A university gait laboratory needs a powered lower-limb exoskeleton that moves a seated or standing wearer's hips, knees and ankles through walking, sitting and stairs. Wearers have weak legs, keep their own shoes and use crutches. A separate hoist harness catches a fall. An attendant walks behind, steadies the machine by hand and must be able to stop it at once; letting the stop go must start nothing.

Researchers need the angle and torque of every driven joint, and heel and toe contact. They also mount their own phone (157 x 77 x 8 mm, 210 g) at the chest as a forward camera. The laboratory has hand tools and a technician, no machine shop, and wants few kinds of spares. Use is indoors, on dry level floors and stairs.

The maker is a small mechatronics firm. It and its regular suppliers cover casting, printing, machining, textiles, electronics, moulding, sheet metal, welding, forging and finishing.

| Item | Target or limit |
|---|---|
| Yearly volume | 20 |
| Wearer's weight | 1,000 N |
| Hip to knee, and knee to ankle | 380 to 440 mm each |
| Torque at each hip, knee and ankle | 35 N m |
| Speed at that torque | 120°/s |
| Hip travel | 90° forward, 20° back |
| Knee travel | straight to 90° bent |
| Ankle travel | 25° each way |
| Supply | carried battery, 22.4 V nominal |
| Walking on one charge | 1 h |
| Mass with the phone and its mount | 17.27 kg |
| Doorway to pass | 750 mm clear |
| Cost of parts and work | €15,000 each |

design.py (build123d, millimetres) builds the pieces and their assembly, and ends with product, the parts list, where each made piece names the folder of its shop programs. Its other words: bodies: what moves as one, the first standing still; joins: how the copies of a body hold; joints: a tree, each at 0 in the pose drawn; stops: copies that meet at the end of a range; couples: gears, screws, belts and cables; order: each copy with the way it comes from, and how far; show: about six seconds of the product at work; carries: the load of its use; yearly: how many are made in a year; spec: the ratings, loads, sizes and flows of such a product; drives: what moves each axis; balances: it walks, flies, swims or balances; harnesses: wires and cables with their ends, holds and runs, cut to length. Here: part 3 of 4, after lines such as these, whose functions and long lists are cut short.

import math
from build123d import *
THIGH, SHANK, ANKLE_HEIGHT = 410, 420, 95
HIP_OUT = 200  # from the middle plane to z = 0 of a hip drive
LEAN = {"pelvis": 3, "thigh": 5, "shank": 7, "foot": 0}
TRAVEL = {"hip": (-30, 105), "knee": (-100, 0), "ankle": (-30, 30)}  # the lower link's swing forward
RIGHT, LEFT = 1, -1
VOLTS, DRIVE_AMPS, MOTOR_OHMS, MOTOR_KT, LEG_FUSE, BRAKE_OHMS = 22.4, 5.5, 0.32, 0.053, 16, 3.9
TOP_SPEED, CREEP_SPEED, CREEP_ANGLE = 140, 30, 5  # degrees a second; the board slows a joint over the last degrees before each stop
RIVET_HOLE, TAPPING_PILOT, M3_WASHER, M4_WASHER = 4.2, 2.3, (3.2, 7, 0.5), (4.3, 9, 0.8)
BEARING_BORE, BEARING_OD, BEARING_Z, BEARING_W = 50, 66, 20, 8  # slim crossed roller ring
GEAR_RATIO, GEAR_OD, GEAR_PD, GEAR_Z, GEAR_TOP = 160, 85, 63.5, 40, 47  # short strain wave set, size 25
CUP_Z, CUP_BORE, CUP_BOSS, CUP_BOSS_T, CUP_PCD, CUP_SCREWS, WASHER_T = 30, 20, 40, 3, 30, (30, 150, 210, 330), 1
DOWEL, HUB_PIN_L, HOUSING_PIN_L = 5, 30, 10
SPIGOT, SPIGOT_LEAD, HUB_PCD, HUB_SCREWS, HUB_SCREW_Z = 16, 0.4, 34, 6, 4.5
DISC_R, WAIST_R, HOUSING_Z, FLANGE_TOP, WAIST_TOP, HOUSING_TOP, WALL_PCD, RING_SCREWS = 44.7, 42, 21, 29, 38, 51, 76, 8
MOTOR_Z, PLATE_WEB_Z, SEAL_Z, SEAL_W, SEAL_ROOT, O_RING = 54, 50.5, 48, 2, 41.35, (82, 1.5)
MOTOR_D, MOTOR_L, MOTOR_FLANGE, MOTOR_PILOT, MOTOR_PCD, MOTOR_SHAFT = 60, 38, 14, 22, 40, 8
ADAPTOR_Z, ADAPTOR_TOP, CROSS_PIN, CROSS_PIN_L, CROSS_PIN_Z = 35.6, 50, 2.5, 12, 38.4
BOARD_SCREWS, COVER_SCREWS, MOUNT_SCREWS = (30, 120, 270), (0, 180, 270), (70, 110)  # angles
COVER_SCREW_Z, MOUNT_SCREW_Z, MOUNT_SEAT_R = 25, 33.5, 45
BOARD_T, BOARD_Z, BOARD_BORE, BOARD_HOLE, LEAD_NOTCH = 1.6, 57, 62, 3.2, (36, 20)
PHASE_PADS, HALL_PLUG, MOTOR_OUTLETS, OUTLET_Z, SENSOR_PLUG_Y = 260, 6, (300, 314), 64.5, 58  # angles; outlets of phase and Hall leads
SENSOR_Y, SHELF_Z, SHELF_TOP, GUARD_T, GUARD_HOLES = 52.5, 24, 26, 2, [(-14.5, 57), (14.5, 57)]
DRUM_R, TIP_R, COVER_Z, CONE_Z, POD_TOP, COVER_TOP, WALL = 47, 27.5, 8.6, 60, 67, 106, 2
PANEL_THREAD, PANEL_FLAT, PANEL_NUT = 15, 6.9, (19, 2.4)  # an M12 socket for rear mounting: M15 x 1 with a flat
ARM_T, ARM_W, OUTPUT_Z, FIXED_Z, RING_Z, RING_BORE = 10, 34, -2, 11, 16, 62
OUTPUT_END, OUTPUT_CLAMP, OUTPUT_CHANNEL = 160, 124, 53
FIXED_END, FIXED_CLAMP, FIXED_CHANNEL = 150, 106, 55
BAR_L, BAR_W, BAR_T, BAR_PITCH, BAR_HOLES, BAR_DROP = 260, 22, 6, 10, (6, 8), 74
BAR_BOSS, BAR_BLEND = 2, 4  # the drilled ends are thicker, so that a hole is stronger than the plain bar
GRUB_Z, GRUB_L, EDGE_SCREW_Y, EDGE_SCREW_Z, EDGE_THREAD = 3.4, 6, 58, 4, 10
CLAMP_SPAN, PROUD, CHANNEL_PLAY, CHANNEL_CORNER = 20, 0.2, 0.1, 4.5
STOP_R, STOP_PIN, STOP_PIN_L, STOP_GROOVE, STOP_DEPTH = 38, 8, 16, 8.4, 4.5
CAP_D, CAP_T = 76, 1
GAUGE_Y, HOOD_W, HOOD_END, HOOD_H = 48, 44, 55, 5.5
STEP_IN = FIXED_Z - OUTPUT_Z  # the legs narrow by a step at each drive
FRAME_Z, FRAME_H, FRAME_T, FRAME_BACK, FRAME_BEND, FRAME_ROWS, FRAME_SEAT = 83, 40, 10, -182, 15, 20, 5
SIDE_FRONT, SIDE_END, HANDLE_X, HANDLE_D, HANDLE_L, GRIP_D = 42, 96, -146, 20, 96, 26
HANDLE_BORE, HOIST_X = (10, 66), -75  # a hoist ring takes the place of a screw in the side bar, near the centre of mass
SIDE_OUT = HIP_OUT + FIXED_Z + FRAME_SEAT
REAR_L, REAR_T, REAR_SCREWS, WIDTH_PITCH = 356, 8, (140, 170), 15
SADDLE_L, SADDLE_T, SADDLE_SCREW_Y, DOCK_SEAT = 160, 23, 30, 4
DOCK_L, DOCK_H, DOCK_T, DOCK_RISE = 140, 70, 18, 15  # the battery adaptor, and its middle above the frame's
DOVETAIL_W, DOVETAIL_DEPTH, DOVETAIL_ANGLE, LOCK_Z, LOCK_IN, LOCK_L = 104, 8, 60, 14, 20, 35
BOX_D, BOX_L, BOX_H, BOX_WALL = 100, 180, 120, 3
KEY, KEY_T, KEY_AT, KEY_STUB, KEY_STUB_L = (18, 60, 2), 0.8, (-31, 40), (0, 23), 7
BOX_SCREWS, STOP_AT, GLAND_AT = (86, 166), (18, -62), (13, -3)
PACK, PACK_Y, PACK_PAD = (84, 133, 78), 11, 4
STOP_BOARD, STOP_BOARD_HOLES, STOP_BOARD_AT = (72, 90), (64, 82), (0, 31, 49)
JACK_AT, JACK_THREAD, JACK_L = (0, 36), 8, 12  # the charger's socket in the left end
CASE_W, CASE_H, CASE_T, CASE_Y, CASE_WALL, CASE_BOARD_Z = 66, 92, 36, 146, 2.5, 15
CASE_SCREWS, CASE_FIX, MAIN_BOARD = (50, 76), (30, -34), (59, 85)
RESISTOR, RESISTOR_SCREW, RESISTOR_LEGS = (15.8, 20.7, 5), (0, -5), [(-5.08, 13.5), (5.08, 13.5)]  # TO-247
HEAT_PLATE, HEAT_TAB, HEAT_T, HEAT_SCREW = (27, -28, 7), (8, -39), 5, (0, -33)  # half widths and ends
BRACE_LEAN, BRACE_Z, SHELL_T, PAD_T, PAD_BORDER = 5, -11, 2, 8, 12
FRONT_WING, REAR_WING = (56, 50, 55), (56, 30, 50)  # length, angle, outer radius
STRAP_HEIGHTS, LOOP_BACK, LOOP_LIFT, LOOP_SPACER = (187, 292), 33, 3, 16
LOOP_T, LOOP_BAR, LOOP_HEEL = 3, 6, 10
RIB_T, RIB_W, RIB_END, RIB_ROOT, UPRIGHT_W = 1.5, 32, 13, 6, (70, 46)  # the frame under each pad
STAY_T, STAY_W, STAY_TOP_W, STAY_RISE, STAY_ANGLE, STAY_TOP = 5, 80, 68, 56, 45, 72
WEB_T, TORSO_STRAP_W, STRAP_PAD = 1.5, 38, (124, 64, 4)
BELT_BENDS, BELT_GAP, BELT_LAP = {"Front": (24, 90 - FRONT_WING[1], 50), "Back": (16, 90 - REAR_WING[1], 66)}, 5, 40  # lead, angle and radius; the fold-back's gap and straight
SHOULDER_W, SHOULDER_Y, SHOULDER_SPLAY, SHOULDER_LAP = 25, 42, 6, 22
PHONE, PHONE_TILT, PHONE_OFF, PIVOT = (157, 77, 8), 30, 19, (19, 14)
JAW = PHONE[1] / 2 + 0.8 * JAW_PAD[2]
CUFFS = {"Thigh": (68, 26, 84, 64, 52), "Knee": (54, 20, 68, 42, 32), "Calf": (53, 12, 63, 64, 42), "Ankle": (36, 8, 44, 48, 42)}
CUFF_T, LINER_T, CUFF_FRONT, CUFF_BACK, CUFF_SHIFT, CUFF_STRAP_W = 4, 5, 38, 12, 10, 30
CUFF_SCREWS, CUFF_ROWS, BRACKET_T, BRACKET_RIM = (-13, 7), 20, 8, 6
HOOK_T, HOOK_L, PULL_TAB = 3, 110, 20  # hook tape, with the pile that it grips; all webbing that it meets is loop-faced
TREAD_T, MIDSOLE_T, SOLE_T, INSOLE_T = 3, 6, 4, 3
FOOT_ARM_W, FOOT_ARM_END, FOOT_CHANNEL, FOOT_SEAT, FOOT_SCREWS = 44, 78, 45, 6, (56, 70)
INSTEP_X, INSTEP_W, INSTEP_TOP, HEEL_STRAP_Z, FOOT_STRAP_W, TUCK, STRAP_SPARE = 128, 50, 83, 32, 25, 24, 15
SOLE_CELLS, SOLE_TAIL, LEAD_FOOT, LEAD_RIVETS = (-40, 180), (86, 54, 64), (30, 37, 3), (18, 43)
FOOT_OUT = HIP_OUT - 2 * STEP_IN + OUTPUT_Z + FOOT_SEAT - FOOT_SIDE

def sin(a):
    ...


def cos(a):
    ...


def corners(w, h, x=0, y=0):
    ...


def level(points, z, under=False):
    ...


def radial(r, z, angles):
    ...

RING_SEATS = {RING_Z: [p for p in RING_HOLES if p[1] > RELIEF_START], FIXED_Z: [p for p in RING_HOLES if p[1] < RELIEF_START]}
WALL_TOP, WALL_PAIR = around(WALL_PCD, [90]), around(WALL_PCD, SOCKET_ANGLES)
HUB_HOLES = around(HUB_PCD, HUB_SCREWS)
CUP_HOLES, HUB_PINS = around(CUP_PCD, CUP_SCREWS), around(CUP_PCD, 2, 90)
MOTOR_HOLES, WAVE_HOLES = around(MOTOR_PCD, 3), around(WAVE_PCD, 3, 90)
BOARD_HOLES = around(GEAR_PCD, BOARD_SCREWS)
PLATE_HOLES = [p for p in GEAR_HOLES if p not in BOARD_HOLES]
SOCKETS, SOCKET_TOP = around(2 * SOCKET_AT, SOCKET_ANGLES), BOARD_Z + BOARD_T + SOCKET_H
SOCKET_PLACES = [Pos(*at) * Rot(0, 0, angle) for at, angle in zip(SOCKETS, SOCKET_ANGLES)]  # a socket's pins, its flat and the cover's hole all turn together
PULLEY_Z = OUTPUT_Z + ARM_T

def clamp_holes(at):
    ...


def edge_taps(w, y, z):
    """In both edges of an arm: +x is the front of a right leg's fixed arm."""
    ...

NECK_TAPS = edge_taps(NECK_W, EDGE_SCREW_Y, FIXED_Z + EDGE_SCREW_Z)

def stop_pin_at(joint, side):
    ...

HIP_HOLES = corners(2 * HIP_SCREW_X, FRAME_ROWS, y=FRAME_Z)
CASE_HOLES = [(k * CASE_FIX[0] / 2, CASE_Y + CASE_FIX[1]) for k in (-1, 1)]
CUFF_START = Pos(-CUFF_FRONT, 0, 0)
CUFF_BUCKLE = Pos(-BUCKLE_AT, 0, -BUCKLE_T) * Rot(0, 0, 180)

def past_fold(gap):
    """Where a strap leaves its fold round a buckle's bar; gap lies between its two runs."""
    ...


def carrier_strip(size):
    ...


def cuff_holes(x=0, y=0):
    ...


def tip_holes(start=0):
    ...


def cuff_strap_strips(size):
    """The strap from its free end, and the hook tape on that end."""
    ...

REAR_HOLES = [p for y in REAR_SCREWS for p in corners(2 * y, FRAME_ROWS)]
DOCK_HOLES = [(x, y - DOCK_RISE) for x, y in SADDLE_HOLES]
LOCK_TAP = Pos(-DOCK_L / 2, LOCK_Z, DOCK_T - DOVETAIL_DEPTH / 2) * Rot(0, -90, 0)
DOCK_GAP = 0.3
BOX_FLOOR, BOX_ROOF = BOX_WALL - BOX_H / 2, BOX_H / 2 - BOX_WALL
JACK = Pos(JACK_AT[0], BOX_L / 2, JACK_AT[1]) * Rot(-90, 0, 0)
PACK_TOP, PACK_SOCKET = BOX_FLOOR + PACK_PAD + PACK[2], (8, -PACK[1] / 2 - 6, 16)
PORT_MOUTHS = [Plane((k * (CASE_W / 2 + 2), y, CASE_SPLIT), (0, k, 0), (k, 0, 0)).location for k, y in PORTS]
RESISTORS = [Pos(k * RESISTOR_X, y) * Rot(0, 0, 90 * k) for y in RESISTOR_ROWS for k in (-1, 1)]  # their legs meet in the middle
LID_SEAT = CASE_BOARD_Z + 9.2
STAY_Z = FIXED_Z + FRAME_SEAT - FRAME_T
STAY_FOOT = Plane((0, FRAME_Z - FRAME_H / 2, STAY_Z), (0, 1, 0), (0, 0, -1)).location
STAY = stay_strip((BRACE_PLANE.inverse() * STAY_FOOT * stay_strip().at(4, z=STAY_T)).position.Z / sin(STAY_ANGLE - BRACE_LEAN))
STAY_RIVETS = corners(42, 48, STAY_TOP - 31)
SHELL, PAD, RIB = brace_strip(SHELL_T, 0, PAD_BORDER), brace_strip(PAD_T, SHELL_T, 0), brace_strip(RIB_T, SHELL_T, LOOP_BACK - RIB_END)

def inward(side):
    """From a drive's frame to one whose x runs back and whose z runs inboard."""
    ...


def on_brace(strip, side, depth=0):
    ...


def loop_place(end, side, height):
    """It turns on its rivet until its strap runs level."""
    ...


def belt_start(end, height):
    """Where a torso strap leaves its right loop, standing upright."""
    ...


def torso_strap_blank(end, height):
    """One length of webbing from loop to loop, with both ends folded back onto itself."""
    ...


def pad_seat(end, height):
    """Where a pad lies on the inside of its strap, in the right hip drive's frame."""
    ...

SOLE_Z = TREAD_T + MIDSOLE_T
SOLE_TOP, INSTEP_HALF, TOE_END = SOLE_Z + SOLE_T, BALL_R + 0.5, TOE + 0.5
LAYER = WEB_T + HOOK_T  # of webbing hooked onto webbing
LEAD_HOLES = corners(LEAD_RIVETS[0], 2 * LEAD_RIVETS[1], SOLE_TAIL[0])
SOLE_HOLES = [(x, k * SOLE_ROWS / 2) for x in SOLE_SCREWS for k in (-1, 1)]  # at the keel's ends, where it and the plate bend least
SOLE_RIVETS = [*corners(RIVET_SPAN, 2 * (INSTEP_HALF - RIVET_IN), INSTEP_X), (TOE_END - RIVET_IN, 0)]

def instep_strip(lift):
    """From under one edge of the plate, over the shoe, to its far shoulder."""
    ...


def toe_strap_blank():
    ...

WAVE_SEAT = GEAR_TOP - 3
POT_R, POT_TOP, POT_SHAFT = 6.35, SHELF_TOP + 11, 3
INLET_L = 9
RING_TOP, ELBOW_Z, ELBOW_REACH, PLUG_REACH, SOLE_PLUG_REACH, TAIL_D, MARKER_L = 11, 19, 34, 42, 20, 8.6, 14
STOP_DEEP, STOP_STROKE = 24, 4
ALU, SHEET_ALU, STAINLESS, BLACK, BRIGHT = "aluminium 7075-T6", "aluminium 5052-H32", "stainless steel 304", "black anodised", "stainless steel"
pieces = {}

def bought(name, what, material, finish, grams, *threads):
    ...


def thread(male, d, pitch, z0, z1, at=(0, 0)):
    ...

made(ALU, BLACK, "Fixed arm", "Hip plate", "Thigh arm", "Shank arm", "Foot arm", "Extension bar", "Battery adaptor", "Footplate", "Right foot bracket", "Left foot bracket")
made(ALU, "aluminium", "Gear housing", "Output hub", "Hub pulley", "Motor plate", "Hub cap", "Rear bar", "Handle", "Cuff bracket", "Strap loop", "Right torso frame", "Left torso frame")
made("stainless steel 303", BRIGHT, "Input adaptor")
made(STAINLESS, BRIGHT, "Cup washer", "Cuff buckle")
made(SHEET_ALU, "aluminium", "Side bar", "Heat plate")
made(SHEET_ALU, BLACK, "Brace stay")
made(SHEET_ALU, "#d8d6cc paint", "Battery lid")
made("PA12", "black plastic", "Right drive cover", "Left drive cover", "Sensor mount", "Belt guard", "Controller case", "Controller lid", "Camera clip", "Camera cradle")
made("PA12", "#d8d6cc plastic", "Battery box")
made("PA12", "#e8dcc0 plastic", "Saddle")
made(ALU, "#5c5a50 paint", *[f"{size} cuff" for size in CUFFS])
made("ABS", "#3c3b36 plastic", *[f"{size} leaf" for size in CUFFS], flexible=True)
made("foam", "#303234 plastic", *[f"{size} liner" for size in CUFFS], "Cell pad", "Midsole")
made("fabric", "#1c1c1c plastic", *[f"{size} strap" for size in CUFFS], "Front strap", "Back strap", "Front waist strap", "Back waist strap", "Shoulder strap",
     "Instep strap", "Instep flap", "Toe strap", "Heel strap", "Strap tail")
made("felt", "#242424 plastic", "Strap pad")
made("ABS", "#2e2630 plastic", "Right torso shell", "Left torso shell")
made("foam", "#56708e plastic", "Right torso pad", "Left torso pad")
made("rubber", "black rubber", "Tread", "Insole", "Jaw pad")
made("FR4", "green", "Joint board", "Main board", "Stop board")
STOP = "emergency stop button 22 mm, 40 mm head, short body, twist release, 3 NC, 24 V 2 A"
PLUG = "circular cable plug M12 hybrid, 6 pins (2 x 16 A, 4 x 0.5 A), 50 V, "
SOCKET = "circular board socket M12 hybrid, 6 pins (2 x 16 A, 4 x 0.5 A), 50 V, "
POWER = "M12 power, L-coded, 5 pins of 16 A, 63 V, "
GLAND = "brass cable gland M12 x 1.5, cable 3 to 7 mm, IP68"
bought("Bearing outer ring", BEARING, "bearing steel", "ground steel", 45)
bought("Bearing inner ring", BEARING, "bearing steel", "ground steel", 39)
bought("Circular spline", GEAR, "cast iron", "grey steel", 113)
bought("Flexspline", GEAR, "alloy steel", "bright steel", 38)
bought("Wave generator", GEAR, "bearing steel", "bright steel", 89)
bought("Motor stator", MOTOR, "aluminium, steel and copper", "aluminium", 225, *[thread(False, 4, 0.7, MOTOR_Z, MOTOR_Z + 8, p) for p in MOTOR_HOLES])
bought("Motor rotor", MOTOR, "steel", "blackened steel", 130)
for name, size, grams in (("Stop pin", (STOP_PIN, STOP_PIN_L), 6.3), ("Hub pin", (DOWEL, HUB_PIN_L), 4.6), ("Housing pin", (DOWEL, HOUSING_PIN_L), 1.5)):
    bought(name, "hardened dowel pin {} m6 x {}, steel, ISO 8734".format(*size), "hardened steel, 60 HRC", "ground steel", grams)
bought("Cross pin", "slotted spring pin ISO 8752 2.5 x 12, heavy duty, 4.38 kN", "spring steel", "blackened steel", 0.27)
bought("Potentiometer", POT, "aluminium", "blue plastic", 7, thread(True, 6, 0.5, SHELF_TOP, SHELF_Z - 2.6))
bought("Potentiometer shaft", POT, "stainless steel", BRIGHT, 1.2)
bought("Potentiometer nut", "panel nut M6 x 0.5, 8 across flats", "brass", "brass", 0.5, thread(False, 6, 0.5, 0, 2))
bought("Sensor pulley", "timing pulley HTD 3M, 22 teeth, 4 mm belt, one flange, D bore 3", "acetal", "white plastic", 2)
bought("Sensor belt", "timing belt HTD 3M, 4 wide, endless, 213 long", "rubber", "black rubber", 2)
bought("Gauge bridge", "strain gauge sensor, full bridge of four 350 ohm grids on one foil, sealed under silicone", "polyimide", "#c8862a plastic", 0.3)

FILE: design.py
for word in ("Right", "Left"):
    bought(word + " sole sensors", f"force sensor foil with heel and toe cells and a moulded strain relief, {word.lower()}", "PET", "black plastic", 5)
    bought(word + " pad binding", f"iron-on binding tape 18 wide, cut to 1150, {word.lower()} pad", "fabric", "#a4a6aa plastic", 5)
for name, length, grams in (("Stay rivet", 15, 4.2), ("Loop rivet", 16, 4.4)):
    bought(name, f"flat head solid rivet DIN 7338 A 6 x {length}, steel", "steel", "zinc steel", grams)
    pieces[name]["set"] = True
bought("Drive socket", SOCKET + "upright, rear mounting, sealed", "brass", "nickel", 8, thread(False, 12, 1, 0, -8), thread(True, PANEL_THREAD, 1, POD_TOP - WALL - SOCKET_TOP, 0))
bought("Socket nut", "slotted round panel nut M15 x 1", "brass", "nickel", 2, thread(False, PANEL_THREAD, 1, 0, PANEL_NUT[1]))
bought("Guard screw", "countersunk thread-forming screw for plastics 3 x 10", "steel", "blackened steel", 0.5, thread(True, 3, -1.3, -1.3, -10))
bought("Controller socket", SOCKET + "angled", "zinc", "nickel", 12, thread(False, 12, 1, 0, -8))
for kind, grams, form in (("Elbow", 8, "elbow, its outlet clamps at any angle"), ("Straight", 6, "straight"), ("Sole", 4, "sole")):
    bought(f"{kind} plug ring", PLUG + form, "zinc", "nickel", 9, thread(True, 12, 1, 0, -7))
    bought(f"{kind} plug", PLUG + form, "PA6", "nickel" if kind == "Sole" else "black plastic", grams)
bought("Battery socket", "circular board socket " + POWER + "male contacts, angled", "zinc", "nickel", 14, thread(True, 12, 1, 0, INLET_L))
bought("Battery plug ring", "circular cable plug " + POWER + "female contacts, straight", "zinc", "nickel", 11, thread(False, 12, 1, -7, 0))
bought("Battery plug", "circular cable plug " + POWER + "female contacts, straight", "PA6", "black plastic", 7)
bought("Brake resistor", f"thick-film power resistor TO-247, {BRAKE_OHMS} ohm, 140 W on a heat sink, 210 W for 5 s, insulated back", "ceramic and epoxy", "black plastic", 6)
bought("Start key", "self-adhesive membrane push button 18 x 60, 2 NO (start, off) and a lamp, 30 V 50 mA, with leads", "PET", "#c4c4be plastic", 2)
bought("Charge socket", "DC barrel socket 5.5 x 2.5 for panels, 30 V 5 A, M8 bush, solder lugs", "brass", "nickel", 4, thread(True, JACK_THREAD, 0.75, 0, -JACK_L))
bought("Charge socket nut", "panel nut M8 x 0.75, 10 across flats", "brass", "nickel", 0.7, thread(False, JACK_THREAD, 0.75, 0, 2))
for colour, shade in (("Blue", "#4f86e0"), ("Red", "#e8412c")):
    bought(f"{colour} marker", f"heat-shrink marker sleeve 12 x 14, {colour.lower()}", "polyolefin", f"{shade} plastic", 0.3)
bought("Socket cap", "screw cap for M12 socket", "PA6", "black plastic", 1.5, thread(True, 12, 1, 0, -6))
bought("Board spacer", "round spacer M3 x 6, bore 3.2, outside 6, aluminium", "aluminium", "aluminium", 0.3)
bought("Loop spacer", "round spacer M6 x 3, bore 6.2, outside 16, aluminium", "aluminium", "aluminium", 1.4)
for name, width, length in (*[(size, CUFF_STRAP_W, HOOK_L) for size in CUFFS], ("Front", TORSO_STRAP_W, 100), ("Back", TORSO_STRAP_W, 130), ("Instep", INSTEP_W, 110), ("Foot", FOOT_STRAP_W, 55)):
    bought(name + " hook tape", f"sew-on hook tape {width} wide, cut to {length}", "fabric", "#1c1c1c plastic", round(width * length / 3000, 1))
bought("Grip", "handle grip 20 x 26 x 94", "rubber", "black rubber", 22)
bought("Cell stack", "LiFePO4 battery pack 7S, 22.4 V 12 Ah, 30 A (60 A for 5 s), with protection board and thermistor", "cells in shrink film", "blue plastic", 2150)
bought("Stop button body", STOP, "PA6", "yellow plastic", 20, thread(True, 22, 1, 0, -12))
bought("Stop button head", STOP, "PA6", "#d8301e plastic", 12)
bought("Stop button nut", "panel nut M22 x 1, 26 across flats", "PA6", "black plastic", 2, thread(False, 22, 1, 0, 5))
bought("Gland", GLAND, "brass", "nickel", 15, thread(True, 12, 1.5, 0, -6))
bought("Gland nut", "lock nut M12 x 1.5, brass", "brass", "nickel", 2, thread(False, 12, 1.5, 0, 2.8))
bought("Lock screw", "knurled thumb screw M4 x 35, high head", "stainless steel", BRIGHT, 11, thread(True, 4, 0.7, 0, -LOCK_L))
bought("Camera", "smartphone 157 x 77 x 8 with its own battery, used as a camera", "glass", "#181a1c plastic", 210)
for name, standard in {
        "Ring screw": "ISO10642 M3x12", "Long ring screw": "ISO10642 M3x16", "Neck screw": "ISO10642 M4x16",
        "Gear screw": "ISO4762 M3x16", "Cup screw": "ISO4762 M5x12", "Hub screw": "ISO4762 M5x25", "Motor screw": "ISO10642 M4x10",
        "Wave screw": "ISO7380 M3x6", "Mount screw": "ISO7380 M3x8", "Board screw": "ISO7380 M3x25", "Cover screw": "ISO7380 M3x6", "Cap screw": "ISO7380 M4x8",
        "Clamp screw": "ISO7380 M6x18", "Cuff screw": "ISO7380 M4x12", "Foot screw": "ISO10642 M6x14", "Sole screw": "ISO10642 M4x10", "Hip screw": "ISO7380 M5x30",
        "Frame screw": "ISO7380 M5x18", "Adaptor screw": "ISO7380 M5x45", "Handle screw": "ISO7380 M8x25", "Tilt screw": "ISO4762 M5x20", "Lock nut": "ISO7040 M5",
        "Resistor screw": "ISO7380 M3x10", "Resistor washer": "ISO7089 M3", "Heat plate screw": "ISO7380 M3x12", "Grub screw": "ISO4026 M3x6", "Edge screw": "ISO7380 M3x6",
        "Hoist screw": "ISO7380 M8x16", "Hoist nut": "ISO4035 M8", "Box screw": "TAPPING 2.9x13", "Case screw": "TAPPING 2.9x16", "Stop board screw": "TAPPING 2.9x9.5",
        "Buckle rivet": "RIVET 4x5.5", "Strap rivet": "RIVET 4x7.3", "Lead rivet": "RIVET 4x7", "Sole rivet": "RIVET 4x6.3", "O ring": "ORING 82x1.5",
        "Cuff washer": "ISO7089 M4", "Sole washer": "ISO7089 M4"}.items():
    pieces[name] = {"bought": standard}
for name in ("Cover screw", "Buckle rivet", "Strap rivet", "Cuff washer"):
    pieces[name]["finish"] = "blackened steel"
for name in ("Clamp screw", "Foot screw", "Hip screw", "Frame screw", "Edge screw", "Hoist screw"):
    pieces[name]["finish"] = BRIGHT

# ======== Where each copy stands, in the order of assembly
places, bodies, order, drives_at = {}, {"pelvis": []}, [], {}
joins, joints, couples, stops, drives = [], [], [], [], []
SIDE_NAME = {RIGHT: "right", LEFT: "left"}
OUT, IN = (0, 0, 1), (0, 0, -1)


def point(frame, *at):
    return [round(v, 3) for v in (frame * Pos(*at or (0, 0, 0))).position]


def way(frame, local=OUT):
    return [round(v, 6) for v in ((frame * Pos(*local)).position - frame.position).normalized()]


def stand(piece, place, body):
    places.setdefault(piece, []).append(place)
    name = f"{piece}-{len(places[piece])}"
    bodies.setdefault(body, []).append(name)
    return name


def fit(steps, piece, place, body, comes=OUT, travel=60, **held):
    """One copy and its step. It comes from a direction in its own frame; held names its joins."""
    name = stand(piece, place, body)
    steps.append({"put": [name], **({"in_place": comes} if isinstance(comes, str) else {"from": way(place, comes), "travel": travel} if steps else {})})
    joins.extend([name, other, how] for how, others in held.items() for other in ([others] if isinstance(others, str) else others))
    return name


def fasten(steps, piece, spots, body, travel=50):
    names = [stand(piece, place, body) for place in spots]
    steps.append({"put": names, "from": way(spots[0]), "travel": travel})
    return names


def unit(steps, parts, place, comes=OUT, travel=60):
    names = [stand(piece, place, body) for piece, body in parts]
    steps.append({"put": names, **({"from": way(place, comes), "travel": travel} if steps else {})})
    return names


def bring(steps, name, group, comes, travel):
    steps += [{"group": name, "steps": group}, {"put": ["@" + name], **({"from": comes, "travel": travel} if steps else {})}]


def detour(step, frame, *moves):
    """The step's way out goes round a corner."""
    step["path"] = [[v * math.hypot(*move) for v in way(frame, move)] for move in moves]
    del step["from"], step["travel"]


def hinge(name, on, moves, frame, axis, **more):
    joints.append({"name": name, "type": "hinge", "on": on, "moves": moves, "at": point(frame), "axis": axis, **more})

def build_drive(joint, side, M, upper, lower):
    """M: y up the fixed arm, z outboard. K turns the pod up and to the rear; O follows the output arm."""
    tag, steps = f"{SIDE_NAME[side]} {joint}", []
    swing = LEAN[upper] - LEAN[lower]
    fixed, moving = (link if link == "pelvis" else f"{SIDE_NAME[side]} {link}" for link in (upper, lower))
    rotor, wiper = tag + " rotor", tag + " sensor"
    K, O = M * Rot(0, 0, 45 * side), M * Rot(0, 0, 180 + side * swing)
    on = lambda frame, spots: [frame * p for p in spots]

    housing = fit(steps, "Gear housing", K, fixed)
    fit(steps, "Housing pin", K * Pos(*WALL_TOP[0], RING_Z), fixed, IN, 20, press=housing)
    unit(steps, [("Bearing outer ring", fixed), ("Bearing inner ring", moving)], K * Pos(0, 0, BEARING_Z), IN, 20)
    arm = fit(steps, "Hip plate" if joint == "hip" else "Fixed arm", M, fixed, IN, 20)
    for screw, (z, points) in zip(("Ring screw", "Long ring screw"), RING_SEATS.items()):
        fasten(steps, screw, on(M, level(points, z, True)), fixed)
    fasten(steps, "Neck screw", on(M, level(WALL_TOP, FIXED_Z, True)), fixed)
    pin = fit(steps, "Stop pin", M * Pos(*stop_pin_at(joint, side), PULLEY_Z - STOP_DEPTH + 0.4), fixed, IN, 30, press=arm)
    if joint != "hip":
        fit(steps, "Edge screw", M * NECK_TAPS[side == LEFT], fixed, OUT, 15)
    gauge = fit(steps, "Gauge bridge", M * Pos(0, GAUGE_Y, HOUSING_Z), fixed, glue=arm)
    aside = []
    hub = fit(aside, "Output hub", O, moving)
    for spot in level(HUB_PINS, CUP_Z + CUP_BOSS_T - 0.2 - HUB_PIN_L):
        fit(aside, "Hub pin", O * spot, moving, IN, 40, press=hub)
    bring(steps, tag + " hub", aside, way(O), 60)
    wheel = fit(steps, "Hub pulley", O, moving, IN, 40)

    aside, S = [], K * Pos(0, SENSOR_Y, 0)
    pot, shaft = unit(aside, [("Potentiometer", fixed), ("Potentiometer shaft", wiper)], S)
    fit(aside, "Potentiometer nut", S * Pos(0, 0, SHELF_Z - 2), fixed, IN, 30)
    pulley = fit(aside, "Sensor pulley", S, wiper, IN, 20, press=shaft)
    fit(aside, "Sensor mount", K, fixed, (0, 1, 0), 40)
    bring(steps, tag + " position sensor", aside, way(M, (-side, 0, 0)), 70)
    for spot in radial(MOUNT_SEAT_R, MOUNT_SCREW_Z, MOUNT_SCREWS):
        fit(steps, "Mount screw", K * spot, fixed)
    belt = fit(steps, "Sensor belt", K, fixed, IN, 30)  # on any tooth: the board learns its zero at a stop
    fit(steps, "Belt guard", K, fixed, IN, 20)
    fasten(steps, "Guard screw", on(K, level(GUARD_HOLES, COVER_Z, True)), fixed)

    output = fit(steps, lower.capitalize() + " arm", O, moving, IN, 30)
    fasten(steps, "Hub screw", on(O, level(HUB_HOLES, HUB_SCREW_Z, True)), moving)
    fit(steps, "Hub cap", O * Pos(0, 0, OUTPUT_Z - CAP_T), moving, IN, 20)
    fasten(steps, "Cap screw", on(O, level([(0, 0)], OUTPUT_Z - CAP_T, True)), moving)
    fit(steps, "Circular spline", K, fixed)
    cup = fit(steps, "Flexspline", O, moving)
    fit(steps, "Cup washer", O * Pos(0, 0, CUP_Z + CUP_BOSS_T), moving)
    fasten(steps, "Cup screw", on(O, level(CUP_HOLES, CUP_Z + CUP_BOSS_T + WASHER_T)), moving)

    aside = []
    fit(aside, "Motor plate", K, fixed)
    fit(aside, "O ring", K * Pos(0, 0, SEAL_Z + SEAL_W / 2), fixed, IN, 10)
    motor = unit(aside, [("Motor stator", fixed), ("Motor rotor", rotor)], K)
    fasten(aside, "Motor screw", on(K, level(MOTOR_HOLES, PLATE_WEB_Z, True)), fixed)
    adaptor = fit(aside, "Input adaptor", K, rotor, IN, 30)
    fit(aside, "Cross pin", K * radial(CROSS_PIN_L / 2, CROSS_PIN_Z, [0])[0], rotor, press=[adaptor, motor[1]])
    wave = fit(aside, "Wave generator", K, rotor, IN, 30)
    fasten(aside, "Wave screw", on(K, level(WAVE_HOLES, WAVE_SEAT, True)), rotor)
    bring(steps, tag + " motor", aside, way(K), 40)
    fasten(steps, "Gear screw", on(K, level(PLATE_HOLES, HOUSING_TOP)), fixed)

    fasten(steps, "Board spacer", on(K, level(BOARD_HOLES, HOUSING_TOP)), fixed)
    aside = []
    board = fit(aside, "Joint board", K * Pos(0, 0, BOARD_Z), fixed)
    mouths = on(K, level(SOCKETS[::side], SOCKET_TOP))  # top, rear
    sockets = [fit(aside, "Drive socket", K * Pos(0, 0, SOCKET_TOP) * place, fixed, solder=board) for place in SOCKET_PLACES[::side]]
    bring(steps, tag + " board", aside, way(K), 60)
    last = fasten(steps, "Board screw", on(K, level(BOARD_HOLES, BOARD_Z + BOARD_T)), fixed)[0]
    fit(steps, SIDE_NAME[side].capitalize() + " drive cover", K, fixed, OUT, 100)
    fasten(steps, "Socket nut", on(K, level(SOCKETS, POD_TOP)), fixed)  # the cover lies on the sockets' shoulders and takes the cables' pull
    for spot in radial(DRUM_R - 0.2, COVER_SCREW_Z, COVER_SCREWS):
        fit(steps, "Cover screw", K * spot, fixed, OUT, 15)

    low, high = (limit - swing for limit in TRAVEL[joint])
    axis, travel = ([0, 1, 0], [-high, -low]) if joint == "knee" else ([0, -1, 0], [low, high])  # flexion and dorsiflexion count positive
    hinge(tag, fixed, moving, M * Pos(0, 0, BEARING_Z + BEARING_W / 2), axis, range=travel)
    hinge(rotor, fixed, rotor, M * Pos(0, 0, MOTOR_Z + MOTOR_FLANGE), axis)
    hinge(wiper, fixed, wiper, S * Pos(0, 0, SHELF_TOP), axis)
    couples.append({"follows": rotor, "drive": tag, "ratio": -GEAR_RATIO, "between": [wave, cup], "unit": True})
    couples.append({"follows": wiper, "drive": tag, "between": [pulley, wheel], "belt": belt})
    stops.extend({"joint": tag, "at": end, "between": [output, pin]} for end in travel)
    # 0.053 N m/A x 160 x 0.75: 35 N m at 5.5 A, 100 N m at 16 A for five seconds, and the gear's momentary 152 N m at 24 A for half a second.
    # At a stop the board lets the motor go, except at the straight knee: there it must keep pressing with up to 35 N m, or a weak leg could give way.
    drives.append({"joint": tag, "by": motor, "rated": 35, "peak": 152, "speed": TOP_SPEED, "brake": False})
    drives_at[side, joint] = dict(tag=tag, M=M, K=K, swing=swing, fixed=fixed, moving=moving, output=output, steps=steps, board=board, motor=motor[0],
                                  pot=pot, gauge=gauge, sockets=sockets, mouths=mouths, last=last)
    return drives_at[side, joint]


def build_cuff(size, face, body, shift):
    """face: on the bar's inboard side, x back and z inboard. The bracket sets the cuff away from the knee, which is toward +y if shift is 1."""
    steps, C = [], face * Pos(0, shift * CUFF_SHIFT, BRACKET_T)
    tip, webbing = C * CUFF_START * carrier_strip(size).at(4), cuff_strap_strips(size)[0]
    free_end = C * CUFF_BUCKLE * past_fold(HOOK_T) * webbing.at(6).inverse()
    carrier = fit(steps, f"{size} cuff", C * CUFF_START, body)
    fit(steps, "Cuff buckle", C * CUFF_BUCKLE, body, IN, 10)
    fit(steps, "Buckle rivet", C * CUFF_BUCKLE * Rot(180, 0, 0), body, OUT, 15)
    fit(steps, "Cuff bracket", face if shift > 0 else face * level([(0, 0)], BRACKET_T, True)[0], body, (0, 0, -shift), 20)
    fasten(steps, "Cuff washer", [C * p for p in level(cuff_holes(), CUFF_T)], body, 20)
    fasten(steps, "Cuff screw", [C * p for p in level(cuff_holes(), CUFF_T + M4_WASHER[2])], body, 20)
    leaf = fit(steps, f"{size} leaf", tip * Pos(0, 0, CUFF_T), body, (0, 1, 0), 80)
    strap = fit(steps, f"{size} strap", free_end, body, "threaded")
    fit(steps, f"{size} hook tape", free_end * webbing.at(1, z=-HOOK_T), body, (0, 1, 0), 60, sew=strap)
    fasten(steps, "Cuff washer", [tip * p for p in level(tip_holes(), -WEB_T, True)], body, 20)
    fasten(steps, "Strap rivet", [tip * p for p in level(tip_holes(), -WEB_T - M4_WASHER[2], True)], body, 20)
    fit(steps, f"{size} liner", C * CUFF_START * Pos(0, 0, CUFF_T), body, (0, 1, 0), 80, glue=[carrier, leaf])
    if size == "Ankle" and body == "right shank":
        fit(steps, "Strap tail", free_end * Pos(8, 0, WEB_T) * Rot(0, 0, 130), body, OUT, 10, sew=strap)
    return steps


def build_foot(side, F):
    """Flap, toe strap and heel strap close by hook tape; let out, they take a shoe of 320."""
    steps, body, word = [], f"{SIDE_NAME[side]} foot", SIDE_NAME[side].capitalize()
    half_turn = 180 if side == RIGHT else 0  # brings +y outboard
    sheet = lambda z, t: F * Pos(0, 0, z + t / 2) * Rot(half_turn, 0, 0) * Pos(0, 0, -t / 2)
    tucked = lambda edge: F * Pos(INSTEP_X, edge * (INSTEP_HALF - WEB_T - TUCK), SOLE_Z - WEB_T) * Rot(0, 0, 90 * edge)
    toe = F * Pos(TOE_END - WEB_T - TUCK, 0, SOLE_Z - WEB_T)
    heel = F * Plane((INSTEP_X + INSTEP_W / 2 + STRAP_SPARE, -side * (INSTEP_HALF + LAYER + WEB_T), HEEL_STRAP_Z), (-1, 0, 0), (0, side, 0)).location
    at_end = lambda blank: blank[1].at(-1, z=WEB_T) * Rot(0, 0, 180)
    plate = fit(steps, "Footplate", F * Pos(0, 0, SOLE_Z), body)
    bracket = fit(steps, word + " foot bracket", F * Rot(0, 0, half_turn), body, IN)
    fasten(steps, "Sole screw", [F * p for p in level(SOLE_HOLES, SOLE_TOP)], body)
    foil = fit(steps, word + " sole sensors", F * Pos(SOLE_TAIL[0], 0, SOLE_TOP) * Rot(0, 0, half_turn), body, (0, 1, 0), glue=plate)
    detour(steps[-1], F, (0, -20 * side, 0), (0, 0, 50))
    fasten(steps, "Lead rivet", [F * Pos(x, y, SOLE_TOP) for x, y in LEAD_HOLES if y * side < 0], body, 20)
    insole = fit(steps, "Insole", F * Pos(0, 0, SOLE_TOP), body, glue=plate)
    instep = fit(steps, "Instep strap", tucked(side), body, "wound")
    flap = fit(steps, "Instep flap", tucked(-side), body, "wound")
    fit(steps, "Instep hook tape", tucked(-side) * instep_strip(LAYER).at(4, z=WEB_T), body, (0, 1, 0), sew=flap)
    strap = fit(steps, "Toe strap", toe, body, (1, 0, 0), 140)
    fit(steps, "Foot hook tape", toe * at_end(toe_strap_blank()), body, (-1, 0, 0), sew=strap)
    fasten(steps, "Sole washer", [F * p for p in level(SOLE_RIVETS, SOLE_Z - WEB_T, True)], body, 20)
    fasten(steps, "Sole rivet", [F * p for p in level(SOLE_RIVETS, SOLE_Z - WEB_T - M4_WASHER[2], True)], body, 20)
    strap = fit(steps, "Heel strap", heel, body, (1, 0, 0), 240, sew=instep)
    fit(steps, "Foot hook tape", heel * Pos(0, 0, WEB_T), body, (-1, 0, 0), sew=strap)
    midsole = fit(steps, "Midsole", sheet(TREAD_T, MIDSOLE_T), body, (0, 0, side), glue=plate)
    fit(steps, "Tread", sheet(0, TREAD_T), body, (0, 0, side), glue=[midsole, bracket])
    feet[side] = dict(F=F, foil=foil, insole=insole)
    return steps


HIP_HEIGHT = ANKLE_HEIGHT + SHANK * cos(LEAN["shank"]) + THIGH * cos(LEAN["thigh"])
PELVIS = Pos(0, 0, HIP_HEIGHT) * Rot(0, LEAN["pelvis"], 0)
feet, bars, pads, plugs = {}, {}, {}, {}
for side in (RIGHT, LEFT):
    centre = Vector(0, -side * HIP_OUT, HIP_HEIGHT)
    for joint, upper, lower, length in (("hip", "pelvis", "thigh", THIGH), ("knee", "thigh", "shank", SHANK), ("ankle", "shank", "foot", 0)):
        build_drive(joint, side, Pos(centre) * Rot(0, LEAN[upper], 0) * Rot(0, 0, 90 - 90 * side) * Rot(90, 0, 0), upper, lower)
        centre += Vector(-length * sin(LEAN[lower]), side * STEP_IN, -length * cos(LEAN[lower]))

# Hip frame
REAR = PELVIS * Plane((FRAME_BACK + FRAME_T, 0, FRAME_Z), (0, -1, 0), (-1, 0, 0)).location  # on the rear bar's back: y up, z back
DOCK = REAR * Pos(0, DOCK_RISE, FRAME_T + SADDLE_T)
fit(order, "Rear bar", REAR * Pos(0, 0, -REAR_T), "pelvis")
for side in (RIGHT, LEFT):
    M = drives_at[side, "hip"]["M"]
    outer = M * Pos(0, FRAME_Z, SIDE_OUT - HIP_OUT)
    fit(order, "Side bar", outer * inward(side) * Pos(-SIDE_FRONT, 0, 0), "pelvis", IN, 140)
    handle = fit(order, "Handle", outer * Pos(side * HANDLE_X, 0, 0), "pelvis")
    fit(order, "Handle screw", outer * Pos(side * HANDLE_X, 0, -FRAME_T) * Rot(180, 0, 0), "pelvis")
    fit(order, "Grip", outer * Pos(side * HANDLE_X, 0, 0), "pelvis", OUT, 110, glue=handle)
    fit(order, "Hoist screw", outer * Pos(side * HOIST_X, 0, 0), "pelvis")
    fit(order, "Hoist nut", outer * Pos(side * HOIST_X, 0, -FRAME_T) * Rot(180, 0, 0), "pelvis", OUT, 20)
fasten(order, "Frame screw", [REAR * p for p in level(REAR_HOLES, FRAME_T)], "pelvis")
fit(order, "Saddle", REAR, "pelvis")
fit(order, "Battery adaptor", DOCK, "pelvis")
fasten(order, "Adaptor screw", [DOCK * p for p in level(DOCK_HOLES, DOCK_SEAT)], "pelvis", 70)

# Hip drives and torso brace
INTO_SHELL = (-sin(FRONT_WING[1]), 0, cos(FRONT_WING[1]))
STAY_GRIP, LOOP_GRIP = STAY_T + SHELL_T + RIB_T, LOOP_T + LOOP_LIFT + SHELL_T + RIB_T
for side in (RIGHT, LEFT):
    hip, word, aside = drives_at[side, "hip"], SIDE_NAME[side].capitalize(), []
    M = hip["M"]
    bring(order, hip["tag"] + " drive", hip["steps"], way(M), 40)
    shell = fit(aside, word + " torso shell", M * on_brace(SHELL, side), "pelvis")
    stay = fit(aside, "Brace stay", M * STAY_FOOT, "pelvis", IN)
    frame = fit(aside, word + " torso frame", M * on_brace(RIB, side, SHELL_T), "pelvis", INTO_SHELL, 90)
    for x, y in STAY_RIVETS:
        fit(aside, "Stay rivet", M * STAY_FOOT * STAY.at(4, x, y, STAY_GRIP), "pelvis", OUT, 20, stake=[stay, frame])
    for end in ("Front", "Back"):
        for height in STRAP_HEIGHTS:
            L = M * loop_place(end, side, height)
            fit(aside, "Loop spacer", L * Pos(0, 0, LOOP_T), "pelvis", IN, 20)
            fit(aside, "Strap loop", L, "pelvis", IN, 20)
            fit(aside, "Loop rivet", L * Pos(0, 0, LOOP_GRIP), "pelvis", OUT, 20)
    lining, P = [], M * on_brace(PAD, side, SHELL_T)
    pad = fit(lining, word + " torso pad", P, "pelvis", glue=shell)  # the foam gives over the frame
    fit(lining, word + " pad binding", P, "pelvis", "wound", glue=pad)
    bring(aside, SIDE_NAME[side] + " lining", lining, way(P, INTO_SHELL), 90)
    bring(order, SIDE_NAME[side] + " brace", aside, way(M, IN), 40)
    fasten(order, "Hip screw", [M * p for p in level(HIP_HOLES, HOUSING_Z)], "pelvis")
    for x, y in HIP_HOLES:
        fit(order, "Lock nut", M * level([(x, y)], STAY_Z - STAY_T, True)[0], "pelvis")
        detour(order[-1], M, (0, 0, -10.5), (math.copysign(24, x), 0, 0))
for end in ("Front", "Back"):
    for height in STRAP_HEIGHTS:
        webbing, seat = torso_strap_blank(end, height)[1], pad_seat(end, height)
        start = drives_at[RIGHT, "hip"]["M"] * belt_start(end, height) * webbing.at(4).inverse()
        strap = fit(order, end + (" waist strap" if height == STRAP_HEIGHTS[0] else " strap"), start, "pelvis", "threaded")
        for free_end in (start, start * webbing.at(-1) * Rot(0, 0, 180)):
            fit(order, end + " hook tape", free_end * Pos(0, 0, -BELT_GAP), "pelvis", (0, 1, 0), 45, sew=strap)
        pads[end, height] = fit(order, "Strap pad", PELVIS * Plane((seat.X, 0, seat.Y), (0, 1, 0), (-seat.X, 0, 0)).location, "pelvis", OUT, 20, sew=strap)
CHEST, upper_pads = pad_seat("Front", STRAP_HEIGHTS[1]), [pads[end, STRAP_HEIGHTS[1]] for end in ("Front", "Back")]
for side in (RIGHT, LEFT):
    root = Plane((CHEST.X - STRAP_PAD[2], -side * SHOULDER_Y, CHEST.Y - SHOULDER_LAP), (0, -side * sin(SHOULDER_SPLAY), cos(SHOULDER_SPLAY)), (-1, 0, 0))
    fit(order, "Shoulder strap", PELVIS * root.location, "pelvis", (1, 0, 0), 70, sew=upper_pads)

# Main controller, over the right hip
CASE = drives_at[RIGHT, "hip"]["M"] * Pos(0, CASE_Y, HOUSING_Z)
fit(order, "Controller case", CASE, "pelvis")
fasten(order, "Cap screw", [CASE * Pos(x, y - CASE_Y, 3) for x, y in CASE_HOLES], "pelvis")
aside = []
fit(aside, "Heat plate", CASE, "pelvis")  # with thermal paste on both faces
for place in RESISTORS:
    seat = CASE * Pos(0, 0, HEAT_T) * place
    fit(aside, "Brake resistor", seat, "pelvis", OUT, 20, solder="Main board-1")
    fit(aside, "Resistor washer", seat * Pos(*RESISTOR_SCREW, RESISTOR[2]), "pelvis", OUT, 20)
    fit(aside, "Resistor screw", seat * Pos(*RESISTOR_SCREW, RESISTOR[2] + M3_WASHER[2]), "pelvis", OUT, 20)
fit(aside, "Main board", CASE * Pos(0, 0, CASE_BOARD_Z), "pelvis", OUT, 20)
ports = [fit(aside, "Controller socket" if k else "Battery socket", CASE * mouth, "pelvis", (0, 1, 0), 20, solder="Main board-1") for k, mouth in enumerate(PORT_MOUTHS)]
bring(order, "main board", aside, way(CASE), 40)
fit(order, "Heat plate screw", CASE * Pos(*HEAT_SCREW, HEAT_T), "pelvis")
fit(order, "Controller lid", CASE, "pelvis")
fasten(order, "Case screw", [CASE * p for p in level(corners(*CASE_SCREWS), LID_SEAT)], "pelvis")
fit(order, "Socket cap", CASE * PORT_MOUTHS[3], "pelvis", OUT, 20)

# Legs
for side in (RIGHT, LEFT):
    for above, below, sizes in (("hip", "knee", ("Thigh", "Knee")), ("knee", "ankle", ("Calf", "Ankle"))):
        top, bottom = drives_at[side, above], drives_at[side, below]
        body, limb = top["moving"], top["M"] * Rot(0, 0, side * top["swing"])
        bars[side, above] = fit(order, "Extension bar", limb * Pos(0, -BAR_DROP - BAR_L / 2, OUTPUT_Z - PROUD), body, IN, 12), limb
        for size, clamp in zip(sizes, (limb * Pos(0, -OUTPUT_CLAMP, OUTPUT_Z), bottom["M"] * Pos(0, FIXED_CLAMP, FIXED_Z))):
            if size == sizes[1]:
                bring(order, bottom["tag"] + " drive", bottom["steps"], way(limb), 40)
            bring(order, f"{SIDE_NAME[side]} {size.lower()} cuff", build_cuff(size, clamp * Pos(0, 0, -PROUD - BAR_BOSS) * inward(side), body, side if above == "hip" else -side),
                  way(limb, (-side, 0, -0.02)), 200)
            fasten(order, "Clamp screw", [clamp * p for p in level(clamp_holes(0), ARM_T)], body)
            fit(order, "Grub screw", clamp * edge_taps(BAR_W + 2 * GRUB_L, 0, GRUB_Z)[side == LEFT], body, OUT, 10)  # takes up the bar's play in its channel
    ankle = drives_at[side, "ankle"]
    bring(order, SIDE_NAME[side] + " foot", build_foot(side, Pos(ankle["M"].position.X, -side * FOOT_OUT, 0)), [0, side, 0], 30)
    fasten(order, "Foot screw", [ankle["M"] * Rot(0, 0, side * ankle["swing"]) * Pos(0, -y, PULLEY_Z) for y in FOOT_SCREWS], ankle["moving"], 120)

# Battery
BOX = PELVIS * Pos(FRAME_BACK - SADDLE_T - DOCK_T - DOCK_GAP - BOX_D / 2, 0, FRAME_Z)
BUTTON, OUTLET = BOX * Pos(*STOP_AT, BOX_H / 2), BOX * Pos(GLAND_AT[0], -BOX_L / 2, GLAND_AT[1]) * Rot(90, 0, 0)
RELAY_BOARD, CELLS = BOX * Pos(*STOP_BOARD_AT) * Rot(180, 0, 0), BOX * Pos(0, PACK_Y, BOX_FLOOR + PACK_PAD)
START_KEY, aside = BOX * Pos(*KEY_AT, BOX_H / 2), []
fit(aside, "Battery box", BOX, "pelvis")
button = unit(aside, [("Stop button body", "pelvis"), ("Stop button head", "stop button")], BUTTON)
fit(aside, "Stop button nut", BUTTON * Pos(0, 0, -BOX_WALL - 5), "pelvis", IN, 30)
fit(aside, "Gland", OUTLET, "pelvis")
fit(aside, "Gland nut", OUTLET * Pos(0, 0, -BOX_WALL - 2.8), "pelvis", IN, 20)
detour(aside[2], BOX, (0, 0, -30), (0, 0, -110))
detour(aside[4], BOX, (0, 20, 0), (0, 0, -110))
fit(aside, "Charge socket", BOX * JACK, "pelvis")
fit(aside, "Charge socket nut", BOX * JACK * Pos(0, 0, -BOX_WALL - 2), "pelvis")
detour(aside[-1], BOX, (0, -14, 0), (0, 0, -110))
fit(aside, "Start key", START_KEY, "pelvis", glue="Battery box-1")
fit(aside, "Stop board", RELAY_BOARD, "pelvis", OUT, 130)
fasten(aside, "Stop board screw", [RELAY_BOARD * p for p in level(corners(*STOP_BOARD_HOLES), BOARD_T)], "pelvis", 130)
fit(aside, "Cell stack", CELLS, "pelvis", IN, 100)
fit(aside, "Cell pad", BOX * Pos(0, PACK_Y, BOX_FLOOR), "pelvis", IN, 20, glue="Cell stack-1")
fit(aside, "Battery lid", BOX * Pos(0, 0, -BOX_H / 2), "pelvis", IN, 20)
fasten(aside, "Box screw", [BOX * p for p in level(corners(*BOX_SCREWS), -BOX_H / 2, True)], "pelvis")
bring(order, "battery", aside, way(BOX), 130)
fit(order, "Lock screw", DOCK * LOCK_TAP * Pos(0, 0, LOCK_L - LOCK_IN), "pelvis", OUT, 40)
joints.append({"name": "stop button", "type": "slide", "on": "pelvis", "moves": "stop button", "at": point(BUTTON), "axis": way(BUTTON, IN), "range": [0, STOP_STROKE], "holds_by": button})

# Camera
CLIP = PELVIS * Pos(CHEST.X + WEB_T, 0, CHEST.Y) * Rot(90, 0, 0)
CRADLE = CLIP * Pos(*PIVOT) * Rot(0, 0, -PHONE_TILT)
fit(order, "Camera clip", CLIP, "pelvis", (0, 1, 0), 80, snap=upper_pads[0])
cradle = fit(order, "Camera cradle", CRADLE, "pelvis", (cos(PHONE_TILT), sin(PHONE_TILT), 0), 40)
fit(order, "Tilt screw", CLIP * Pos(*PIVOT, 7), "pelvis", OUT, 40)
fit(order, "Lock nut", CLIP * Pos(*PIVOT, -7) * Rot(180, 0, 0), "pelvis", OUT, 30)
for k in (-1, 1):
    fit(order, "Jaw pad", CRADLE * Pos(PHONE_OFF - 1.6, k * JAW, 0) * Rot(90 * k, 0, 0), "pelvis", (0, 1, 0), 40, glue=cradle)
fit(order, "Camera", CRADLE * Pos(PHONE_OFF, 0, 0) * Rot(0, 90, 0), "pelvis", OUT, 20, snap=cradle)


# Plugs
def plug_in(key, kind, socket, mouth, body, marker=None):
    _, name = unit(order, [(f"{kind} plug ring", body), (f"{kind} plug", body)], mouth, OUT, 45)
    tail = mouth * (Pos(ELBOW_REACH, 0, ELBOW_Z) * Rot(0, 90, 0) if kind == "Elbow" else Pos(0, 0, SOLE_PLUG_REACH if kind == "Sole" else PLUG_REACH))
    if marker:
        fit(order, marker + " marker", tail * Pos(0, 0, -MARKER_L), body, OUT, 20, crimp=name)  # shrunk on by heat
    by = "M12 power 5" if kind == "Battery" else "M12 6"
    plugs[key] = {"on": socket, "drawn": name, "by": by, "at": point(tail), "out": way(tail), "amps": 16, "mm2": 2.5, "keyed": "by the colour of its band or cable"}


MARKER = {RIGHT: "Blue", LEFT: "Red"}
ELBOWS = {"hip": (70, 178), "knee": (0, 172), "ankle": (42, 0)}  # the top and the rear plug, turned back from upright
plug_in("battery", "Battery", ports[0], CASE * PORT_MOUTHS[0] * Pos(0, 0, INLET_L), "pelvis")
for side, port in ((LEFT, 1), (RIGHT, 2)):
    plug_in((side, "controller"), "Straight", ports[port], CASE * PORT_MOUTHS[port], "pelvis", MARKER[side])
for (side, joint), drive in drives_at.items():
    for which, socket, mouth, turned_back in zip(("in", "out"), drive["sockets"], drive["mouths"], ELBOWS[joint]):
        sole = (joint, which) == ("ankle", "out")
        plug_in((side, joint, which), "Sole" if sole else "Elbow", socket, mouth * Rot(0, 0, 90 + side * (turned_back - 45)), drive["fixed"], None if sole else MARKER[side])

# ======== Wiring
# 22.4 V, 30 A: cell stack > 30 A fuse > two stop relays in series > blue lead > main board > a 16 A fuse and a shunt for each leg > its cable, from hip to knee to ankle.
# A leg whose joints all swing from stop to stop at rated torque takes 14 A. Hip and knee at 100 N m take up to 26 A for five seconds, which the time-lag fuses and the pack pass.
# 12 V, 0.1 A and 3.3 V, 2 A: made on each joint board for its gate driver, Hall sensors, logic, potentiometer and gauges. The main board makes its own 3.3 V.
# Motors: three phases of 5.5 A, soldered into their joint board (J3); Hall sensors and the winding's thermistor to J4. There are no brakes.
# Potentiometers and gauge bridges: J5 of their joint board. Heel and toe cells: the rear socket of the ankle's board.
# Stop button (J3 of the stop board): one contact for each relay's coil and one for the keys (J4). Pressed, it cuts every drive; released, it starts nothing.
# The start key charges the bus through a resistor and both relays' back contacts, so a welded relay bars the start. The controller then closes the pilot,
# the blue lead's fifth core, and the coils latch on the cells. The off key, the controller or a pulled plug drops them. The charger has its own socket (J6).
# Braking current goes to the cells; above 27 V the main board turns it into the four brake resistors.
def stroke_amps(joint):
    """What a drive takes from the bus as it swings from stop to stop at its rated torque."""
    travel = TRAVEL[joint][1] - TRAVEL[joint][0]
    speed = math.radians(travel) / ((travel - CREEP_ANGLE) / TOP_SPEED + CREEP_ANGLE / CREEP_SPEED)
    return DRIVE_AMPS * (MOTOR_OHMS * DRIVE_AMPS + MOTOR_KT * GEAR_RATIO * speed) / VOLTS


def feed_amps(drives_fed):
    return round(sum(map(stroke_amps, list(TRAVEL)[-drives_fed:])), 1)


harnesses = []
LEG_CABLE_D, BATTERY_LEAD_D, SOLE_LEAD_D, LEG_AMPS, PILOT_AMPS = 7, 7, 3.2, feed_amps(3), 0.1
TIES = {"hip": (154, 210), "knee": (190, 235)}  # below the joint's axis
FREE = {"hip": (330, 57, 156), "knee": (272, 45, 162)}  # cable over the joint, between the ties, and on to the next drive
BULGE = {"hip": (100, 70), "knee": (40, 120)}  # the loop over the joint stands so far back and outboard


def lead(on, frame, at, out, row, pitch, by="lead"):
    return {"on": on, "by": by, "at": point(frame, *at), "out": way(frame, out), "row": way(frame, row), "pitch": pitch}


def tie(on, frame, at, along):
    return {"tie": on, "at": point(frame, *at), "along": way(frame, along)}


def wires(a, b, size, amps, nets, first=1):
    return [[net, f"{a}.{first + k}", f"{b}.{k + 1}", f"{size} {colour}", amps] for k, (net, colour) in enumerate(nets.items())]


def leg_cable(name, start, end, run, drives_fed, holds=None, supply="VBAT"):
    amps = feed_amps(drives_fed)
    cores = [[supply, "1", "1", "brown", amps], ["GND", "2", "2", "blue", amps], ["CAN_H", "3", "3", "white 0.25 mm2", 0.05], ["CAN_L", "4", "4", "green 0.25 mm2", 0.05]]
    harnesses.append({"name": name, "ends": {"a": start, "b": end}, "holds": holds or {}, "runs": [["a", *run, "b"]],
                      "cables": [{"kind": "4x2.5 PTFE robot cable, twisted pairs, black", "d": LEG_CABLE_D, "from": "a", "to": "b", "cores": cores}]})


for (side, joint), drive in drives_at.items():
    M, K, name = drive["M"], drive["K"], drive["tag"].capitalize()
    on_board = lambda ref: {"board": drive["board"], "ref": ref}
    for what, ref, angle, turns, pitch, free, size, amps, nets in (
            ("phases", "J3", MOTOR_OUTLETS[0], -1, 2, 31, "AWG18 PTFE", DRIVE_AMPS, {"MOTOR_U": "red", "PHASE_V": "black", "MOTOR_W": "white"}),
            ("Halls", "J4", MOTOR_OUTLETS[1], 1, 0.9, 32, "AWG28 PTFE", 0.02, {"HALL_1": "yellow", "HALL_2": "brown", "HALL_3": "grey", "GND": "blue", "+12V": "green", "MOTOR_HEAT": "violet"})):
        outlet = K * Rot(0, 0, angle)
        harnesses.append({"name": f"{name} {what}", "after": drive["last"],
                          "ends": {"board": on_board(ref), "motor": lead(drive["motor"], outlet, (MOTOR_D / 2, 0, OUTLET_Z), (1, turns, 0), OUT, pitch)},
                          "runs": [["board", free, "motor"]], "wires": wires("board", "motor", size, amps, nets)})
    harnesses.append({"name": name + " sensors", "after": drive["last"],
                      "ends": {"board": on_board("J5"), "pot": lead(drive["pot"], K * Pos(0, SENSOR_Y, 0), (0, 0, POT_TOP), OUT, (1, 0, 0), 2, "solder"),
                               "gauge": lead(drive["gauge"], M, (0, GAUGE_Y, HOUSING_Z + 1), OUT, (1, 0, 0), 1, "solder")},
                      "runs": [["board", 19, "pot"], {"via": ["board", 63, "gauge"], "cover": "twisted"}],
                      "wires": wires("board", "pot", "AWG30 PTFE", 0.01, {"+3V3": "red", "ANGLE": "yellow", "GND": "black"})
                      + wires("board", "gauge", "AWG30 PTFE", 0.01, {"+3V3": "red", "GAUGE_P": "green", "GAUGE_N": "white", "GND": "black"}, 4)})

BATTERY_CORES = (("GND", "3", "blue"), ("VBAT", "1", "brown"), ("GND", "2", "white"), ("VBAT", "4", "black"))  # two to a pole; pins of IEC 61076-2-111
on_stop_board = lambda ref: {"board": "Stop board-1", "ref": ref}
harnesses += [
    {"name": "Pack lead", "after": "Stop board screw-1",
     "ends": {"board": {**on_stop_board("J1"), "keyed": "male; the outlet is female"},
              "pack": {"on": "Cell stack-1", "by": "XT60", "at": point(CELLS, *PACK_SOCKET), "out": way(BOX, (-1, 0, 0)), "row": way(BOX), "keyed": "by its length"}},
     "runs": [["board", 142, point(BOX, -22, -62, 40), point(BOX, -32, -72, -10), "pack"]],
     "wires": wires("board", "pack", "AWG12 silicone", 2 * LEG_AMPS, {"GND": "black", "PACK": "red"})},
    {"name": "Stop button leads", "after": "Stop board screw-1",
     "ends": {"board": on_stop_board("J3"), "button": lead(button[0], BUTTON, (0, 10.5, 4 - STOP_DEEP), (0, 1, 0), (-1, 0, 0), 2, "solder")},
     "runs": [["board", 38, "button"]],
     "wires": [[net, f"board.{k}", f"button.{k}", "AWG24 " + colour, 0.05]
               for k, (net, colour) in enumerate((("STOP", "red"), ("COIL_1", "orange"), ("STOP", "red"), ("COIL_2", "yellow"), ("START", "white"), ("GND", "black")), 1)]},
    {"name": "Start key leads", "after": "Stop board screw-1",
     "ends": {"board": on_stop_board("J4"), "key": lead("Start key-1", START_KEY * Pos(*KEY_STUB), (-3, 0, 1.5 - KEY_STUB_L), (-1, 0, 0), (0, 1, 0), 1.5)},
     "runs": [["board", 20, "key"]], "wires": wires("board", "key", "AWG28 PTFE", 0.01, {"KEY": "grey", "OFF": "violet", "LAMP": "green", "START": "white"})},
    {"name": "Charge leads", "after": "Stop board screw-1",
     "ends": {"board": on_stop_board("J6"), "socket": lead("Charge socket-1", BOX * JACK, (0, 0, -JACK_L), IN, (1, 0, 0), 4, "solder")},
     "runs": [["board", 36, "socket"]], "wires": wires("board", "socket", "AWG22 silicone", 2.4, {"CHARGER": "red", "GND": "black"})},
    {"name": "Battery lead", "after": "Stop board screw-1",
     "ends": {"board": {**on_stop_board("J2"), "fitted_in_place": True}, "pilot": {**on_stop_board("J5"), "fitted_in_place": True, "mm2": 0.34},
              "strip": {"by": "strip", "at": point(OUTLET, 0, 0, -11), "along": way(OUTLET), "on": "Gland-1"},
              "plug": {**plugs["battery"], "after": plugs["battery"]["drawn"]}},
     "holds": {"gland": {"by": "Gland-1", "at": point(OUTLET, 0, 0, 4), "along": way(OUTLET)}},
     "runs": [["board", 86, point(BOX, -1, -52, 39), point(BOX, 2, -68, 22), "strip"], ["pilot", 100, point(BOX, 9, -36, 34), point(BOX, 12, -56, 8), "strip"],
              ["strip", 15, "gland", 450, *[point(PELVIS, *p) for p in ((-222, -138, 40), (-208, -156, -38), (-194, -202, -42), (-180, -232, 80), (-122, -240, 163))], "plug"]],
     "wires": [[net, f"board.{k}", f"strip.{k}", "AWG14 PTFE " + colour, LEG_AMPS] for k, (net, _, colour) in enumerate(BATTERY_CORES, 1)]
     + [["PILOT", "pilot.1", "strip.5", "AWG22 PTFE grey", PILOT_AMPS]],
     "cables": [{"kind": "5xAWG14 PTFE cable, dark blue", "d": BATTERY_LEAD_D, "from": "strip", "to": "plug",
                 "cores": [[net, str(k), pin, colour, LEG_AMPS] for k, (net, pin, colour) in enumerate(BATTERY_CORES, 1)] + [["PILOT", "5", "5", "grey AWG22", PILOT_AMPS]]}]}]

HIP = drives_at[RIGHT, "hip"]["M"]
leg_cable("Right hip cable", plugs[RIGHT, "controller"], plugs[RIGHT, "hip", "in"], [185], 3, supply="RIGHT_LEG>VBAT")
under_frame = {f"t{k}": tie(f"Side bar-{k}", PELVIS, (FRAME_BACK + FRAME_T / 2, y, FRAME_Z - (FRAME_H + LEG_CABLE_D) / 2), (0, 1, 0)) for k, y in ((1, -155), (2, 155))}
leg_cable("Left hip cable", plugs[LEFT, "controller"], plugs[LEFT, "hip", "in"],
          [229, point(HIP, -122, 106, 34), point(HIP, -140, 58, 26), "t1", 314, point(PELVIS, FRAME_BACK, 0, FRAME_Z - 32), "t2", 240], 3, under_frame, "LEFT_LEG>VBAT")
for side in (RIGHT, LEFT):
    word = SIDE_NAME[side].capitalize()
    for above, below, fed in (("hip", "knee", 2), ("knee", "ankle", 1)):
        (bar, limb), (loop, between, onward), (back, out) = bars[side, above], FREE[above], BULGE[above]
        ties = {}
        for k, drop in enumerate(TIES[above], 1):
            on, x, z = (drives_at[side, above]["output"], -9 * side, PULLEY_Z) if drop < OUTPUT_END else (bar, 0, OUTPUT_Z - PROUD + BAR_T)
            ties[f"t{k}"] = tie(on, limb, (x, -drop, z + LEG_CABLE_D / 2), (0, -1, 0))
        leg_cable(f"{word} {below} cable", plugs[side, above, "out"], plugs[side, below, "in"],
                  [loop, point(limb, -back * side, 60 - TIES[above][0], out), "t1", between, "t2", onward, point(limb, -24 * side, -288, 40)], fed, ties)
    F, ankle = feet[side]["F"], drives_at[side, "ankle"]["M"]
    harnesses.append({"name": word + " sole lead",
                      "ends": {"plug": plugs[side, "ankle", "out"], "sole": lead(feet[side]["foil"], F, (SOLE_TAIL[0], -side * SOLE_TAIL[2], SOLE_TOP - 1), (0, -side, 0), (1, 0, 0), 1, "mould")},
                      "runs": [["plug", 220, point(ankle, -30 * side, -50, 106), "sole"]],
                      "cables": [{"kind": "3x0.14 robot cable, light grey", "d": SOLE_LEAD_D, "from": "plug", "to": "sole",
                                  "cores": [["GND", "2", "1", "blue", 0.01], ["HEEL", "5", "2", "brown", 0.01], ["TOE", "6", "3", "black", 0.01]]}]})
